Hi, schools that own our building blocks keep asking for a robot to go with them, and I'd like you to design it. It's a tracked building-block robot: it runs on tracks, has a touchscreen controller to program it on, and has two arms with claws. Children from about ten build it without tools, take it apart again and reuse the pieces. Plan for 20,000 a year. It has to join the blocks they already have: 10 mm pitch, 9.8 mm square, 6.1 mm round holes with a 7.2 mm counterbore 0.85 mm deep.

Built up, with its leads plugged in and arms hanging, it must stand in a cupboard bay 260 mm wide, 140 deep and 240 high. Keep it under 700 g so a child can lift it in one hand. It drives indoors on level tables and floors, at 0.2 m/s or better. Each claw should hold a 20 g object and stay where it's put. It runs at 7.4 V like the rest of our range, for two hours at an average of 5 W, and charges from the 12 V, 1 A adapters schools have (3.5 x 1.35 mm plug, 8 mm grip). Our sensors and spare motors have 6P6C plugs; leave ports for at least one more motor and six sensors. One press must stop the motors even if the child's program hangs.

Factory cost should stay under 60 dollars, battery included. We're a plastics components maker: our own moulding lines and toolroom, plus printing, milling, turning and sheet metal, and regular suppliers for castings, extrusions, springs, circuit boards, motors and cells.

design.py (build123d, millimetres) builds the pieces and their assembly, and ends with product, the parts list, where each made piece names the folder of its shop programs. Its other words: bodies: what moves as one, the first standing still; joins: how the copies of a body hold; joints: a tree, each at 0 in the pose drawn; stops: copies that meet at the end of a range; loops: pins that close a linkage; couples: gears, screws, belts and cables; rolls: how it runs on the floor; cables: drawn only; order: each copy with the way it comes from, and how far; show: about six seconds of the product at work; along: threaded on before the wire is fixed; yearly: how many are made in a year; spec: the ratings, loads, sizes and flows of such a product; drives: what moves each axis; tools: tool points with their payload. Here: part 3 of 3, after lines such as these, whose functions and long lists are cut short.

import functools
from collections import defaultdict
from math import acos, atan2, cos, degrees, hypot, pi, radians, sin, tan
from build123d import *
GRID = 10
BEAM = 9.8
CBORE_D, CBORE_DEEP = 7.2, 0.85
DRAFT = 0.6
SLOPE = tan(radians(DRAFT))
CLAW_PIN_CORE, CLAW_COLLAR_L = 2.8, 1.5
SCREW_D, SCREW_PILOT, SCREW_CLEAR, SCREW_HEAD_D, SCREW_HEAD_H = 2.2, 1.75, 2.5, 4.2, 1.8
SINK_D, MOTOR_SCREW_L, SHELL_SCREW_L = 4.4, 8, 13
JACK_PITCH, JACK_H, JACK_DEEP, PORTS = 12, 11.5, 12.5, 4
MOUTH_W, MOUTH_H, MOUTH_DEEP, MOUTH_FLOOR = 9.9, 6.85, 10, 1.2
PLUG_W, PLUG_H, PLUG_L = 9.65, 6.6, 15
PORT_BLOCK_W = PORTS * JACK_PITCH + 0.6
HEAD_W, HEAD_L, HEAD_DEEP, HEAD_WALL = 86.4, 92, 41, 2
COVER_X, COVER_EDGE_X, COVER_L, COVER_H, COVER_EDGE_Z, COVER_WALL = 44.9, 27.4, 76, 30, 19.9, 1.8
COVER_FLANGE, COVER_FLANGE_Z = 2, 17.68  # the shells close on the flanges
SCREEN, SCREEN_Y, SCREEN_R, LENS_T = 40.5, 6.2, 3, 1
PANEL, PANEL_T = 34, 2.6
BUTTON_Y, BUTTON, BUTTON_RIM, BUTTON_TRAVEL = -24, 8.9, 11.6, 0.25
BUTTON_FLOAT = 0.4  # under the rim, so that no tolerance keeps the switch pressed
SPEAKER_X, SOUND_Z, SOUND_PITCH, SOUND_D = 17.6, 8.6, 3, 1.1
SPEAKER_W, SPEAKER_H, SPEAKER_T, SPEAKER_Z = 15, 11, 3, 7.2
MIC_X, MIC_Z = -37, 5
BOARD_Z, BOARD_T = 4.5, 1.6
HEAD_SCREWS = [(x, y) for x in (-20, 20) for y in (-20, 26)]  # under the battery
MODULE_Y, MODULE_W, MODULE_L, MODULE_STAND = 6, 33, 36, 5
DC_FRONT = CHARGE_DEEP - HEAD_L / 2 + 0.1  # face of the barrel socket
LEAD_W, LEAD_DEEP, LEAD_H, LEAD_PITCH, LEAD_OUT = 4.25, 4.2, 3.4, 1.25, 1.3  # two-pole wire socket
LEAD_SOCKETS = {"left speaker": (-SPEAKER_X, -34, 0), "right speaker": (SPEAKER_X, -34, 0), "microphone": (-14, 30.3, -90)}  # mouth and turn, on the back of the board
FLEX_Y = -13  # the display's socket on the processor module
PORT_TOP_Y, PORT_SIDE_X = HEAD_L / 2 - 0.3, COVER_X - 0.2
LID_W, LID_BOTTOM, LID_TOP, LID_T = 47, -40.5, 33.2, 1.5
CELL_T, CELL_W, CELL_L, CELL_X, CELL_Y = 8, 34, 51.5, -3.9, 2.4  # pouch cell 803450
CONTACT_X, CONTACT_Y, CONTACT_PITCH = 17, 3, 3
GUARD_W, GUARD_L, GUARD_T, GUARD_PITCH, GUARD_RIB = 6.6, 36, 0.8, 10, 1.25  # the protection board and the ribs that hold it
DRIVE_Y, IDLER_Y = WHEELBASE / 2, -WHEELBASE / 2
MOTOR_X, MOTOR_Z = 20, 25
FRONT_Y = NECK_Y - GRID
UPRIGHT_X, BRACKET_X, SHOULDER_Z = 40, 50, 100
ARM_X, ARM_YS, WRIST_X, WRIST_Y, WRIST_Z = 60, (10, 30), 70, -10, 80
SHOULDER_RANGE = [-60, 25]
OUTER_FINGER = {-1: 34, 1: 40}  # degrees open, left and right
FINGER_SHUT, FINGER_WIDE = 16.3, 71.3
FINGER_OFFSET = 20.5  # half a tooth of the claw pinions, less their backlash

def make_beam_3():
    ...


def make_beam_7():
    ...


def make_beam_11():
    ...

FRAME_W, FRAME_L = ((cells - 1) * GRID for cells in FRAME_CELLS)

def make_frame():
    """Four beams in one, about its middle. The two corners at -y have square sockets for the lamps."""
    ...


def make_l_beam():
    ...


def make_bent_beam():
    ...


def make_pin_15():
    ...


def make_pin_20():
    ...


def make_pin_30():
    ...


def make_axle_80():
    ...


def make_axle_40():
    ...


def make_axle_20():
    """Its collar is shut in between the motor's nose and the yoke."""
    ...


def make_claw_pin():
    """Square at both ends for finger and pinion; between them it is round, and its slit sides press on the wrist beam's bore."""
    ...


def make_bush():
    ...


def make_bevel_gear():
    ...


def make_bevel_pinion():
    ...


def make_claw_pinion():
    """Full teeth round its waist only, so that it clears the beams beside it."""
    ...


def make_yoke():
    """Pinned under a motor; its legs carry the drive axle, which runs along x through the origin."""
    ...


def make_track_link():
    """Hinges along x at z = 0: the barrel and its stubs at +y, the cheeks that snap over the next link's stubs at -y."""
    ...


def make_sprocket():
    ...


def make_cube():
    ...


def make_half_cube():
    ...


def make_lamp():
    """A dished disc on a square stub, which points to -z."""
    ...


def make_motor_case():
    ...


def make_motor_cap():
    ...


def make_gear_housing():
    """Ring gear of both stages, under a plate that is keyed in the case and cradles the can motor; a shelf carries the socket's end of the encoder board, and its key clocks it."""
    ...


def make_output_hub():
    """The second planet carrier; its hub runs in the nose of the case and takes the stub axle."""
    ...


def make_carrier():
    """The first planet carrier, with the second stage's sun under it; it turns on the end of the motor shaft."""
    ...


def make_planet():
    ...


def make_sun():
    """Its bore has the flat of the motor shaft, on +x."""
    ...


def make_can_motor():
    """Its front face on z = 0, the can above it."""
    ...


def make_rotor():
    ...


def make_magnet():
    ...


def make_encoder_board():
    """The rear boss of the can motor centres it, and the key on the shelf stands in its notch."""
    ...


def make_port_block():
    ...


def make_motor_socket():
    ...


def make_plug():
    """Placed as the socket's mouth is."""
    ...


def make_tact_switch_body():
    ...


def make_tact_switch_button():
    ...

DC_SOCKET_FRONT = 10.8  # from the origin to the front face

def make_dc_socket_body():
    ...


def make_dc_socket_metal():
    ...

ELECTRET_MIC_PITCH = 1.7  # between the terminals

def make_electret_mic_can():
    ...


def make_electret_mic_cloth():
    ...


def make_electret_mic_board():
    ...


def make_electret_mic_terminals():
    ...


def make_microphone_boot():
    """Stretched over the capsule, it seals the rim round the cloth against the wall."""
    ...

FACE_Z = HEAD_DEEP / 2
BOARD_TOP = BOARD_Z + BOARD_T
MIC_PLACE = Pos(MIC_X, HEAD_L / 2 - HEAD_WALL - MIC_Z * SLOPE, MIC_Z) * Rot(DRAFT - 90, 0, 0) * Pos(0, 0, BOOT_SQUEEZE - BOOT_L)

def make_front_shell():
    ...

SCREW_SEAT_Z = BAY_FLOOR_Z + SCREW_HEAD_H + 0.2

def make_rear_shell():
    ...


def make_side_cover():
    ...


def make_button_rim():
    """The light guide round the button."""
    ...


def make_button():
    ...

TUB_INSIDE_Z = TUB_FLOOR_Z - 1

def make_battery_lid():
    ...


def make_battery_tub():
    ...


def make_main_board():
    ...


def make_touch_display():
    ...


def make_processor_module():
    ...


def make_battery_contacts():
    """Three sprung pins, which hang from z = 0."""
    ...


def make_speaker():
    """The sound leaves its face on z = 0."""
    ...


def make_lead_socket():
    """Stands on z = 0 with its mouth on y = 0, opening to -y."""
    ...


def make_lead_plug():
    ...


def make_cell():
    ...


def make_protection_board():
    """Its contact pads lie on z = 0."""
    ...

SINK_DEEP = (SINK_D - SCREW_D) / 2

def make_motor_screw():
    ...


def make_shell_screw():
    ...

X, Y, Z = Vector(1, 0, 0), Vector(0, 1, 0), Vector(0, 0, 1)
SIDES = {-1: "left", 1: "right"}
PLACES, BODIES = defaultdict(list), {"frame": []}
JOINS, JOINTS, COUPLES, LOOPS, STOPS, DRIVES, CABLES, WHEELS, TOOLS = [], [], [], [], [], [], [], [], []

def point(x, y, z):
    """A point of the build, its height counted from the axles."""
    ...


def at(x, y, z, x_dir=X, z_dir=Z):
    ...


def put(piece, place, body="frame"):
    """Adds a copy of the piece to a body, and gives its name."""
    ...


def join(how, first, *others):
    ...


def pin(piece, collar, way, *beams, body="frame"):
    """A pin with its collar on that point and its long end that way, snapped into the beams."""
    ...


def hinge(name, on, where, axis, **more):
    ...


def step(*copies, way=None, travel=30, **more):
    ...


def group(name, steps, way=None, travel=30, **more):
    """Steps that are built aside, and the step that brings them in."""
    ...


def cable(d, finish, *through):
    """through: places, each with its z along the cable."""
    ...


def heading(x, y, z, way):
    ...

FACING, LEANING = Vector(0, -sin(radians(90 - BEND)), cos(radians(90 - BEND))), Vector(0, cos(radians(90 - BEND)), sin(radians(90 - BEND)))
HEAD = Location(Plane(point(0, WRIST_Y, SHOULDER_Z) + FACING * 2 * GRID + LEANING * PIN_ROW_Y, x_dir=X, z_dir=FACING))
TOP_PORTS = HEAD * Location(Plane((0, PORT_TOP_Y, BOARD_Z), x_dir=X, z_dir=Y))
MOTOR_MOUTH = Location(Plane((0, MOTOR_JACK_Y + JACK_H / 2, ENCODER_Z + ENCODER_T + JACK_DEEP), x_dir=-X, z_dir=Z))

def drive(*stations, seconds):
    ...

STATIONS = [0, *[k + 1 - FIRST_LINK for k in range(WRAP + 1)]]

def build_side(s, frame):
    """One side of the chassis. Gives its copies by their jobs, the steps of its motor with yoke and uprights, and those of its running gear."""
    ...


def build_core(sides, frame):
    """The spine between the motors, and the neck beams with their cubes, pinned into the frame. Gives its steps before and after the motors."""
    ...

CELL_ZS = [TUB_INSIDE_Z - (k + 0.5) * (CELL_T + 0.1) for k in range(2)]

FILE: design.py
def wire_controller(mouths, microphone):
    """The display's flex, two leads for each speaker, for the microphone and for each cell."""
    edge, seat, tail = SCREEN_Y + PANEL / 2, BOARD_TOP + MODULE_STAND + 1.5, FACE_Z - LENS_T - PANEL_T + 0.4
    fold = tail - 2  # the flex folds back under the display, and is plugged in through the window
    flex = (heading(0, edge, tail, Y), heading(0, edge + 1.2, tail - 1, -Z), heading(0, edge, fold, -Y), heading(0, MODULE_Y + FLEX_Y, fold, -Y),
            heading(0, MODULE_Y + FLEX_Y - 1.6, (fold + seat) / 2, -Z), heading(0, MODULE_Y + FLEX_Y, seat, Y))
    cable(0.3, "#b8741a plastic", *[HEAD * place for place in flex])
    for pole, colour in ((-1, "red pvc"), (1, "black pvc")):
        apart = pole * LEAD_PITCH / 2
        entry = heading(apart, -LEAD_OUT, LEAD_H / 2, Y)
        for s, side in SIDES.items():  # a slack loop round the lower edge of the board
            x, back = s * SPEAKER_X - apart, HEAD_WALL + SPEAKER_T - HEAD_L / 2
            loop = (heading(x - s * 5 + 2 * apart, back, SPEAKER_Z - 4, Y), heading(x - s * 5 + 2 * apart, back + 2.8, 0, -Z), heading(s * (SPEAKER_X - 2.5), back + 2.8, s * apart - 3, X * s), heading(x, back + 2.8, 0, Z))
            cable(0.7, colour, *[HEAD * place for place in loop], mouths[f"{side} speaker"] * entry)
        pad, slot, gap = microphone * heading(pole * ELECTRET_MIC_PITCH / 2, 0, -0.5, Y), MIC_PLACE.position.Y - 0.5, -(PORT_BLOCK_W / 2 + COVER_EDGE_X - COVER_FLANGE) / 2
        level, mouth_y = -0.6 + pole * 0.4, LEAD_SOCKETS["microphone"][1]  # laid from behind between the top sockets and the side cover
        run = (heading(MIC_X + pole * ELECTRET_MIC_PITCH / 2, slot, level + 2.4, -Z), heading(MIC_X + 4, slot, level, X), heading(gap - 2.4, slot, level, X), heading(gap, slot - 2.4, level, -Y),
               heading(gap, mouth_y + 2.8, level + 3, -Y), heading(gap + 3, mouth_y + apart, level + 3.2, X))
        cable(0.6, colour, pad, *[HEAD * place for place in run], mouths["microphone"] * entry)
        for k, z in enumerate(CELL_ZS):
            y, level = CELL_Y + CELL_L / 2 - 2.2 - pole * 0.7, z + (2 * k - 1) * 2.25
            pad = heading(CONTACT_X + (2 * k - 1) * 1.4 - pole * 0.7, CONTACT_Y + 16, TUB_INSIDE_Z - GUARD_T, Z)
            cable(0.9, colour, HEAD * heading(CELL_X + pole * 7, y, level, X), HEAD * heading(CELL_X + CELL_W / 2 - 1, y, level, X), HEAD * pad)


def build_controller():
    """Gives its side covers, its top sockets and its steps."""
    front, rear = put("Front shell", HEAD), put("Rear shell", HEAD)
    covers = {s: put("Side cover", HEAD * Rot(0, 0, 90 - 90 * s)) for s in SIDES}
    display = put("Touch display", HEAD * Pos(0, SCREEN_Y, FACE_Z - LENS_T))
    button_place, switch_place = HEAD * Pos(0, BUTTON_Y), HEAD * Pos(0, BUTTON_Y, BOARD_TOP)
    rim, button = put("Button rim", button_place), put("Button", button_place, "button")
    wall = lambda z: HEAD_L / 2 - HEAD_WALL - z * SLOPE
    speakers = [put("Speaker", HEAD * Pos(s * SPEAKER_X, -wall(SPEAKER_Z), SPEAKER_Z) * Rot(90 - DRAFT, 0, 0)) for s in SIDES]
    listening = HEAD * MIC_PLACE
    microphone = [put(f"Microphone {part}", listening) for part in ("cloth", "can", "board", "terminals")]
    boot = put("Microphone boot", listening)
    join("glue", front, display, rim, *speakers)
    join("press", boot, microphone[1], front)

    board = put("Main board", HEAD * Pos(0, 0, BOARD_Z))
    blocks = [put("Socket block", place) for place in (TOP_PORTS, *[HEAD * Location(Plane((s * PORT_SIDE_X, 0, BOARD_Z), x_dir=Y * -s, z_dir=X * s)) for s in SIDES])]
    jack = [put(piece, HEAD * Pos(0, DC_FRONT + DC_SOCKET_FRONT, BOARD_Z) * Rot(0, 180, 0)) for piece in ("Charging socket", "Charging socket contacts")]
    contacts = put("Battery contacts", HEAD * Pos(CONTACT_X, CONTACT_Y, BOARD_Z))
    module = put("Processor module", HEAD * Pos(0, MODULE_Y, BOARD_TOP))
    switch, plunger = put("Switch", switch_place), put("Switch plunger", switch_place, "button")
    mouths = {name: HEAD * Pos(x, y, BOARD_Z) * Rot(0, 0, turn) * Rot(0, 180, 0) for name, (x, y, turn) in LEAD_SOCKETS.items()}
    sockets, plugs = ([put(piece, mouth) for mouth in mouths.values()] for piece in ("Lead socket", "Lead plug"))
    join("solder", board, *blocks, jack[0], contacts, module, switch, *sockets)
    for socket, plug in zip(sockets, plugs):
        join("press", plug, socket)
    wire_controller(mouths, listening)
    screws = [put("Shell screw", HEAD * Pos(x, y, SCREW_SEAT_Z) * Rot(180, 0, 0)) for x, y in HEAD_SCREWS]
    JOINTS.append({"name": "button", "type": "slide", "on": "frame", "moves": "button", "at": switch_place.position, "axis": -FACING, "range": [-BUTTON_FLOAT, BUTTON_TRAVEL], "holds_by": [plunger, switch]})
    STOPS.extend([{"joint": "button", "at": -BUTTON_FLOAT, "between": [button, rim]}, {"joint": "button", "at": BUTTON_TRAVEL, "between": [plunger, switch]}])

    lid, tub = put("Battery lid", HEAD), put("Battery tub", HEAD)
    cells = [put("Cell", HEAD * Pos(CELL_X, CELL_Y, z)) for z in CELL_ZS]
    guard = put("Protection board", HEAD * Pos(CONTACT_X, CONTACT_Y, TUB_INSIDE_Z))
    join("glue", tub, cells[0], guard)  # adhesive tape; the board needs it only until the ribs of the lid stand behind it
    join("glue", *cells)
    join("weld", lid, tub)  # ultrasonic; the ridge that melts away is left off the tub
    join("snap", lid, rear)  # the pack is charged in place; to change it, the head is unpinned from its brackets

    fitted = [step(board), step(switch, plunger, way=FACING), step(*blocks, contacts, way=-FACING), step(*jack, way=-FACING), step(*sockets, way=-FACING), step(module, way=FACING)]
    fitted += [step(covers[s], way=X * s) for s in SIDES]
    plugged = [step(plug, path=[Plane(mouth).y_dir * -LEAD_DEEP, FACING * -3 * GRID]) for plug, mouth in zip(plugs, mouths.values())]  # on the open back of the seated board
    pack = [step(tub), step(cells[0], guard, way=-FACING), step(cells[1], way=-FACING), step(lid, way=-FACING)]
    swing = {"at": (HEAD * Pos(0, LID_BOTTOM, -FACE_Z)).position, "axis": X, "angle": -25}
    steps = [step(front), step(rim, way=-FACING), step(button, way=-FACING), step(*speakers, way=-FACING), *group("microphone", [step(*microphone), step(boot, way=LEANING, travel=5)], -FACING),
             *group("electronics", fitted, -FACING, 50), *plugged, step(rear, way=-FACING, travel=40), step(*screws, way=-FACING, travel=35), step(display, way=FACING), *group("battery", pack, (LEANING - FACING).normalized(), 50, turn=swing)]
    return covers, blocks[0], steps


def build_bracket(s, uprights, cover):
    """The bent beam that carries one side of the head, and an arm."""
    out, x = X * s, s * (BRACKET_X - GRID / 2)
    bracket = put("Black bent beam", at(s * BRACKET_X, WRIST_Y, SHOULDER_Z, Y, X))
    pins = [pin("Black pin 20", point(x, DRIVE_Y + k * GRID, SHOULDER_Z), out, bracket, upright) for k, upright in zip((-1, 1), uprights)]
    pins += [pin("Black pin 20", point(x, WRIST_Y, SHOULDER_Z) + FACING * k * GRID, out, bracket, cover) for k in (1, 3)]
    return bracket, group(f"{SIDES[s]} bracket", [step(bracket), step(*pins, way=-out)], out, 20)


def build_arm(s, bracket, neck):
    """Two hanging beams carry the wrist beam as a parallelogram; two geared fingers turn in it."""
    side, out = SIDES[s], X * s
    shoulder, stay, wrist = f"{side} shoulder", f"{side} rear arm", f"{side} wrist"
    arms = [put("Light beam 3", at(s * ARM_X, y, SHOULDER_Z - GRID, Z, -Y), body) for y, body in zip(ARM_YS, (shoulder, stay))]
    beam = put("Black L beam", at(s * WRIST_X, WRIST_Y, WRIST_Z, Y, Z * s), wrist)
    upper = [pin("Black pin 20", point(s * (ARM_X - GRID / 2), y, SHOULDER_Z), out, bracket) for y in ARM_YS]
    lower = [pin("Black pin 20", point(s * (ARM_X + GRID / 2), y, WRIST_Z), out, beam, body=wrist) for y in ARM_YS]
    hinge(shoulder, "frame", point(s * ARM_X, ARM_YS[0], SHOULDER_Z), X, range=SHOULDER_RANGE, holds_by=[upper[0], arms[0]])
    hinge(stay, "frame", point(s * ARM_X, ARM_YS[1], SHOULDER_Z), X, holds_by=[upper[1], arms[1]])
    hinge(wrist, shoulder, point(s * ARM_X, ARM_YS[0], WRIST_Z), X, holds_by=[lower[1], arms[1]])
    join("snap", arms[0], upper[0], lower[0])
    join("snap", arms[1], upper[1])
    STOPS.append({"joint": shoulder, "at": SHOULDER_RANGE[0], "between": arms})
    LOOPS.append({"between": [wrist, stay], "at": point(s * ARM_X, ARM_YS[1], WRIST_Z), "axis": X})

    keys, fingers, pinions = [], [], []
    for body, x, way, angle in ((f"{side} claw", WRIST_X, s, OUTER_FINGER[s]), (f"{side} inner finger", ARM_X, -s, OUTER_FINGER[s] + FINGER_OFFSET)):
        pivot = at(s * x, WRIST_Y, WRIST_Z) * Rot(0, 0, way * angle)
        keys.append(put("Claw pin", pivot, body))
        fingers.append(put("Light L beam", pivot * Location(Plane((0, -4 * GRID, -GRID), x_dir=Y, z_dir=Z * way)), body))
        pinions.append(put("Claw pinion", pivot * Pos(0, 0, BEAM - CBORE_DEEP + CLAW_COLLAR_L), body))
        join("press", keys[-1], fingers[-1], pinions[-1])
        hinge(body, wrist, pivot.position, Z * way, holds_by=[keys[-1], beam], **({"range": [FINGER_SHUT - angle, FINGER_WIDE - angle]} if way == s else {}))
    COUPLES.append({"follows": f"{side} inner finger", "drive": f"{side} claw", "ratio": 1, "between": pinions[::-1]})
    STOPS.append({"joint": shoulder, "at": SHOULDER_RANGE[1], "between": [pinions[1], bracket]})
    STOPS.extend({"joint": f"{side} claw", "at": limit - OUTER_FINGER[s], "between": pair} for limit, pair in ((FINGER_SHUT, fingers), (FINGER_WIDE, [fingers[1], neck])))
    TOOLS.append({"on": fingers[0], "at": point(s * (ARM_X + WRIST_X) / 2, WRIST_Y - 3 * GRID, WRIST_Z - GRID), "payload_kg": 0.02})
    hand = [step(beam), step(*keys, way=Z), *[step(finger, way=-Z, travel=15) for finger in fingers], *[step(pinion, way=Z, travel=15) for pinion in pinions], step(*lower, way=-out, travel=12)]
    return [step(*upper, way=out, travel=15), step(*arms, way=out, travel=15), *group(f"{side} hand", hand, out, 15)]


def build_lead(s, socket, ports):
    """The flat six-core cable from a top socket, down behind the head, to one motor."""
    x, lift = s * 1.5 * JACK_PITCH, Pos(0, MOUTH_FLOOR + MOUTH_H / 2, PLUG_L - MOUTH_DEEP)
    mouths = TOP_PORTS * Pos(x, 0), at(s * MOTOR_X, DRIVE_Y, MOTOR_Z) * MOTOR_MOUTH
    plugs = [put("Plug", mouth) for mouth in mouths]
    join("snap", plugs[0], ports)
    join("snap", plugs[1], socket)
    behind = -FACE_Z - 6
    cable(2.4, "black pvc", mouths[0] * lift, HEAD * heading(x, PORT_TOP_Y + 18, behind / 2, -Z), HEAD * heading(x, PORT_TOP_Y + 4, behind, -Y), HEAD * heading(s * MOTOR_X, 16, behind, -Y), mouths[1] * lift * Rot(180, 0, 0))
    return [step(plugs[0], way=LEANING, travel=12), step(plugs[1], way=Z, travel=11)]


def build():
    """Places every copy, and gives the order of assembly."""
    frame = put("Chassis frame", at(0, FRONT_Y + FRAME_L / 2, 0))
    sides, motors, tracks = {}, [], []
    for s in SIDES:
        sides[s], upper, lower = build_side(s, frame)
        motors += group(f"{SIDES[s]} motor", upper, X * s, 20)
        tracks += lower
    core, closing, necks = build_core(sides, frame)
    covers, ports, controller = build_controller()
    brackets = {s: build_bracket(s, sides[s]["uprights"], covers[s]) for s in SIDES}
    order = [*core, *motors, *closing, *tracks]
    order += [*brackets[-1][1], *group("controller", controller, X, 110), *brackets[1][1]]
    for s in SIDES:
        order += build_arm(s, brackets[s][0], necks[s > 0]) + build_lead(s, sides[s]["socket"], ports)
    return order


ORDER = build()

if __name__ == "__main__":

    def copies(piece, make):
        shape = make()
        return [place * shape for place in PLACES[piece]]

    assembly = Compound(children=[
        *copies("Grey beam 7", make_beam_7),  # Grey beam 7
        *copies("Grey beam 3", make_beam_3),  # Grey beam 3
        *copies("Light beam 3", make_beam_3),  # Light beam 3
        *copies("Black beam 3", make_beam_3),  # Black beam 3
        *copies("Chassis frame", make_frame),  # Chassis frame
        *copies("White beam 11", make_beam_11),  # White beam 11
        *copies("Black L beam", make_l_beam),  # Black L beam
        *copies("Light L beam", make_l_beam),  # Light L beam
        *copies("Black bent beam", make_bent_beam),  # Black bent beam
        *copies("Red pin 15", make_pin_15),  # Red pin 15
        *copies("Black pin 20", make_pin_20),  # Black pin 20
        *copies("Black pin 30", make_pin_30),  # Black pin 30
        *copies("Claw pin", make_claw_pin),  # Claw pin
        *copies("Axle 80", make_axle_80),  # Axle 80
        *copies("Axle 40", make_axle_40),  # Axle 40
        *copies("Axle 20", make_axle_20),  # Axle 20
        *copies("Bush", make_bush),  # Bush
        *copies("Bevel gear", make_bevel_gear),  # Bevel gear
        *copies("Bevel pinion", make_bevel_pinion),  # Bevel pinion
        *copies("Claw pinion", make_claw_pinion),  # Claw pinion
        *copies("Gear yoke", make_yoke),  # Gear yoke
        *copies("Track link", make_track_link),  # Track link
        *copies("Sprocket", make_sprocket),  # Sprocket
        *copies("Cube", make_cube),  # Cube
        *copies("Half cube", make_half_cube),  # Half cube
        *copies("Lamp disc", make_lamp),  # Lamp disc
        *copies("Motor case", make_motor_case),  # Motor case
        *copies("Motor cap", make_motor_cap),  # Motor cap
        *copies("Gear housing", make_gear_housing),  # Gear housing
        *copies("Output hub", make_output_hub),  # Output hub
        *copies("Planet carrier", make_carrier),  # Planet carrier
        *copies("Planet", make_planet),  # Planet
        *copies("Sun pinion", make_sun),  # Sun pinion
        *copies("Encoder board", make_encoder_board),  # Encoder board
        *copies("Front shell", make_front_shell),  # Front shell
        *copies("Rear shell", make_rear_shell),  # Rear shell
        *copies("Side cover", make_side_cover),  # Side cover
        *copies("Button", make_button),  # Button
        *copies("Button rim", make_button_rim),  # Button rim
        *copies("Battery lid", make_battery_lid),  # Battery lid
        *copies("Battery tub", make_battery_tub),  # Battery tub
        *copies("Main board", make_main_board),  # Main board
        *copies("Can motor", make_can_motor),  # Can motor
        *copies("Can motor rotor", make_rotor),  # Can motor rotor
        *copies("Encoder magnet", make_magnet),  # Encoder magnet
        *copies("Motor socket", make_motor_socket),  # Motor socket
        *copies("Socket block", make_port_block),  # Socket block
        *copies("Plug", make_plug),  # Plug
        *copies("Touch display", make_touch_display),  # Touch display
        *copies("Processor module", make_processor_module),  # Processor module
        *copies("Charging socket", make_dc_socket_body),  # Charging socket
        *copies("Charging socket contacts", make_dc_socket_metal),  # Charging socket contacts
        *copies("Battery contacts", make_battery_contacts),  # Battery contacts
        *copies("Switch", make_tact_switch_body),  # Switch
        *copies("Switch plunger", make_tact_switch_button),  # Switch plunger
        *copies("Speaker", make_speaker),  # Speaker
        *copies("Microphone can", make_electret_mic_can),  # Microphone can
        *copies("Microphone cloth", make_electret_mic_cloth),  # Microphone cloth
        *copies("Microphone board", make_electret_mic_board),  # Microphone board
        *copies("Microphone terminals", make_electret_mic_terminals),  # Microphone terminals
        *copies("Microphone boot", make_microphone_boot),  # Microphone boot
        *copies("Lead socket", make_lead_socket),  # Lead socket
        *copies("Lead plug", make_lead_plug),  # Lead plug
        *copies("Cell", make_cell),  # Cell
        *copies("Protection board", make_protection_board),  # Protection board
        *copies("Motor screw", make_motor_screw),  # Motor screw
        *copies("Shell screw", make_shell_screw),  # Shell screw
    ])


WHITE, LIGHT, GREY, BLACK, YELLOW = "#f3f1ee plastic", "#d2d2cf plastic", "#979893 plastic", "#1b1b1a plastic", "#d99a1e plastic"
ABS, POM, NYLON = "ABS", "acetal (POM)", "PA6-GF30"
CAN_MOTOR = "small brushed DC motor 180 with D-cut front shaft and rear shaft, 7.4 V, 8500 rpm, stall 0.013 N m at 1.8 A"
TACT_SWITCH = "tactile switch 6 x 6 x 9.5, surface mount, 3.5 N"
DC_SOCKET = "DC barrel socket 3.5 x 1.35, tall pattern, for boards, 12 V 1 A"
MICROPHONE = "electret microphone capsule 4 x 1.5, solder pads, -42 dB"


def made(folder, material, finish):
    return {"folder": folder, "material": material, "finish": finish}


def bought(name, material, finish, grams):
    return {"bought": name, "material": material, "finish": finish, "grams": grams}


product = {
    "name": "Tracked building-block robot",
    "yearly": 20000,
    "pieces": {
        "Grey beam 7": made("beam_7", ABS, GREY),
        "Grey beam 3": made("beam_3", ABS, GREY),
        "Light beam 3": made("beam_3", ABS, LIGHT),
        "Black beam 3": made("beam_3", ABS, BLACK),
        "Chassis frame": made("frame", ABS, LIGHT),
        "White beam 11": made("beam_11", ABS, WHITE),
        "Black L beam": made("l_beam", ABS, BLACK),
        "Light L beam": made("l_beam", ABS, LIGHT),
        "Black bent beam": made("bent_beam", ABS, BLACK),
        "Red pin 15": made("pin_15", POM, "#c2181c plastic"),
        "Black pin 20": made("pin_20", POM, BLACK),
        "Black pin 30": made("pin_30", POM, BLACK),
        "Claw pin": made("claw_pin", POM, "#1f66b8 plastic"),
        "Axle 80": made("axle_80", NYLON, BLACK),
        "Axle 40": made("axle_40", NYLON, BLACK),
        "Axle 20": made("axle_20", NYLON, BLACK),
        "Bush": made("bush", ABS, YELLOW),
        "Bevel gear": made("bevel_gear", POM, YELLOW),
        "Bevel pinion": made("bevel_pinion", "PA6", YELLOW),
        "Claw pinion": made("claw_pinion", POM, LIGHT),
        "Gear yoke": made("yoke", POM, BLACK),
        "Track link": made("track_link", POM, BLACK),
        "Sprocket": made("sprocket", ABS, BLACK),
        "Cube": made("cube", ABS, WHITE),
        "Half cube": made("half_cube", ABS, WHITE),
        "Lamp disc": made("lamp", ABS, WHITE),
        "Motor case": made("motor_case", ABS, "#979c95 plastic"),
        "Motor cap": made("motor_cap", ABS, WHITE),
        "Gear housing": made("gear_housing", POM, WHITE),
        "Output hub": made("output_hub", POM, WHITE),
        "Planet carrier": made("carrier", POM, WHITE),
        "Planet": made("planet", "PA6", "#e6dcc0 plastic"),
        "Sun pinion": made("sun", POM, WHITE),
        "Encoder board": made("encoder_board", "FR4", "green"),
        "Front shell": made("front_shell", ABS, WHITE),
        "Rear shell": made("rear_shell", ABS, WHITE),
        "Side cover": made("side_cover", ABS, "#cbcdc7 plastic"),
        "Button": made("button", ABS, "#a9aaad plastic"),
        "Button rim": made("button_rim", "PC", "#3c3f3d plastic"),
        "Battery lid": made("battery_lid", ABS, WHITE),
        "Battery tub": made("battery_tub", ABS, WHITE),
        "Main board": made("main_board", "FR4", "green"),
        "Can motor": bought(CAN_MOTOR, "steel", "zinc steel", 23),
        "Can motor rotor": bought(CAN_MOTOR, "steel", "copper", 9),

        "Encoder magnet": bought("ring magnet 8 x 2 x 2.5, magnetised radially with six poles round its rim, bonded NdFeB, 0.65 T", "bonded NdFeB", "dark grey", 0.7),
        "Motor socket": bought("modular socket 6P6C, top entry, for boards, 1.5 A", "pbt", BLACK, 1.8),
        "Socket block": bought("modular socket 6P6C, four ganged, side entry, with pegs, for boards, 1.5 A", "pbt", "#77797a plastic", 6),
        "Plug": bought("modular plug 6P6C for flat cable, 1.5 A", "PC", "clear", 1),
        "Touch display": bought("TFT touch display 1.54 inch, 320 x 320, with cover lens and flex tail, 3.3 V 0.2 W", "glass", "#060708 plastic", 10),
        "Processor module": bought("processor module 1.3 GHz, 512 MB, Wi-Fi and Bluetooth with antenna, on two pin headers, 5 V 1.5 W", "circuit board, steel shield", "nickel", 8),
        "Charging socket": bought(DC_SOCKET, "pbt", BLACK, 0.7),
        "Charging socket contacts": bought(DC_SOCKET, "brass, nickel-plated", "nickel", 0.13),
        "Battery contacts": bought("spring-pin battery connector, 3 pins at 3 mm, for boards, 4 A", "pbt, gold-plated brass", BLACK, 0.5),
        "Switch": bought(TACT_SWITCH, "pa6", BLACK, 0.25),
        "Switch plunger": bought(TACT_SWITCH, "pom", "grey plastic", 0.09),
        "Speaker": bought("micro loudspeaker 15 x 11 x 3, 8 ohm, 0.5 W, with adhesive gasket", "steel", "dark grey", 1.5),
        "Microphone can": bought(MICROPHONE, "aluminium", "aluminium", 0.03),
        "Microphone cloth": bought(MICROPHONE, "polyester cloth", "black", 0.0003),
        "Microphone board": bought(MICROPHONE, "glass epoxy board", "green", 0.015),
        "Microphone terminals": bought(MICROPHONE, "tinned copper", "tin", 0.002),
        "Microphone boot": bought("rubber boot for a microphone capsule 4 x 1.5", "silicone", "black rubber", 0.04),
        "Lead socket": bought("wire-to-board socket, 2 poles at 1.25, side entry, through-hole, 1 A", "pa6", "#e6dcc0 plastic", 0.06),
        "Lead plug": bought("crimp plug, 2 poles at 1.25, keyed, 1 A", "pa6", WHITE, 0.03),
        "Cell": bought("LiPo LP803450 with bare tabs, 1500 mAh at 3.7 V", "foil pouch, lithium polymer", "silver foil", 28),
        "Protection board": bought("2S lithium protection board with thermistor and contact pads, 7.4 V 4 A", "circuit board", "green", 1.2),
        "Motor screw": {**bought("countersunk screw for plastics 2.2 x 8, cross recess", "steel", "zinc steel", 0.22),
                        "threads": [{"male": True, "d": SCREW_D, "pitch": -0.99, "from": [0, 0, -SINK_DEEP], "to": [0, 0, -MOTOR_SCREW_L]}]},
        "Shell screw": {"bought": "TAPPING 2.2x13"},
    },
    "bodies": BODIES,
    "joins": JOINS,
    "joints": JOINTS,
    "stops": STOPS,
    "loops": LOOPS,
    "couples": COUPLES,
    "drives": DRIVES,
    "tools": TOOLS,
    "rolls": {"along": [0, -1, 0], "wheels": WHEELS},
    # Rails: battery 7.4 V (two cells, protection board, spring pins, 4 A fuse); 5 V 2 A from a step-down converter for the processor module
    # and the amplifier, and through a 1 A resettable fuse for all ports; 3.3 V 0.5 A from a regulator for the port controller and the motion sensor.
    # Charging: a 12 V 1 A adapter feeds an LT3652 (32 V at most) through a fuse and a diode. It gives 0.8 A, then holds 8.4 V, ends after three hours,
    # and reads the pack's thermistor itself: it charges only from 0 to 40 C, whether the robot is on or off.
    # Each motor has one bridge of a DRV8833, limited to 1 A, and a 0.5 A resettable fuse on its encoder board, which opens if it stalls. Its six-core
    # lead (1.5 A a core) also carries 5 V, ground and both Hall signals to the port controller's timer inputs. The bridges brake by shorting the winding.
    # On all ports contacts 1 and 2 are for a winding only, 3 is ground, 4 is 5 V, and 5 and 6 are signals: a lead in the wrong port does no harm.
    # Contact 1 is on the right of each mouth with the latch up. The leads join like contacts, so each takes a half turn behind the head
    # The port controller takes 0.3 s from rest to full speed and back (0.9 m/s2; the robot rears at 2), and cuts a drive whose encoder stands for a second.
    # Display and touch: flex to the module. Speakers: amplifier (volume held to 0.5 W), a pair of leads each. Microphone: a pair of leads to the module's input.
    # The button is the stop button, and needs no program: through an LTC2954 a press clears the latch that keeps the bridges awake, and three seconds
    # switch the 5 V on or off. A reset of the port controller leaves the supply on.
    "cables": CABLES,
    "order": ORDER,
    "show": [
        *drive(*STATIONS, seconds=1.6),
        {"move": {f"{SIDES[s]} claw": FINGER_SHUT + 1 - OUTER_FINGER[s] for s in SIDES}, "seconds": 0.8},
        {"move": {"left shoulder": -50, "right shoulder": -50}, "seconds": 0.9},
        *drive(*reversed(STATIONS), seconds=1.6),
        {"move": {"left shoulder": 0, "right shoulder": 0}, "seconds": 0.6},
        {"move": {"left claw": 0, "right claw": 0}, "seconds": 0.5},
    ],
    "spec": {"size": [200, 118, 205], "grams": 620, "volts": 7.4, "watts": 5, "run_hours": 2,
             "loads": [{"joint": motor["joint"], "newton_metres": motor["peak"]} for motor in DRIVES]},
}
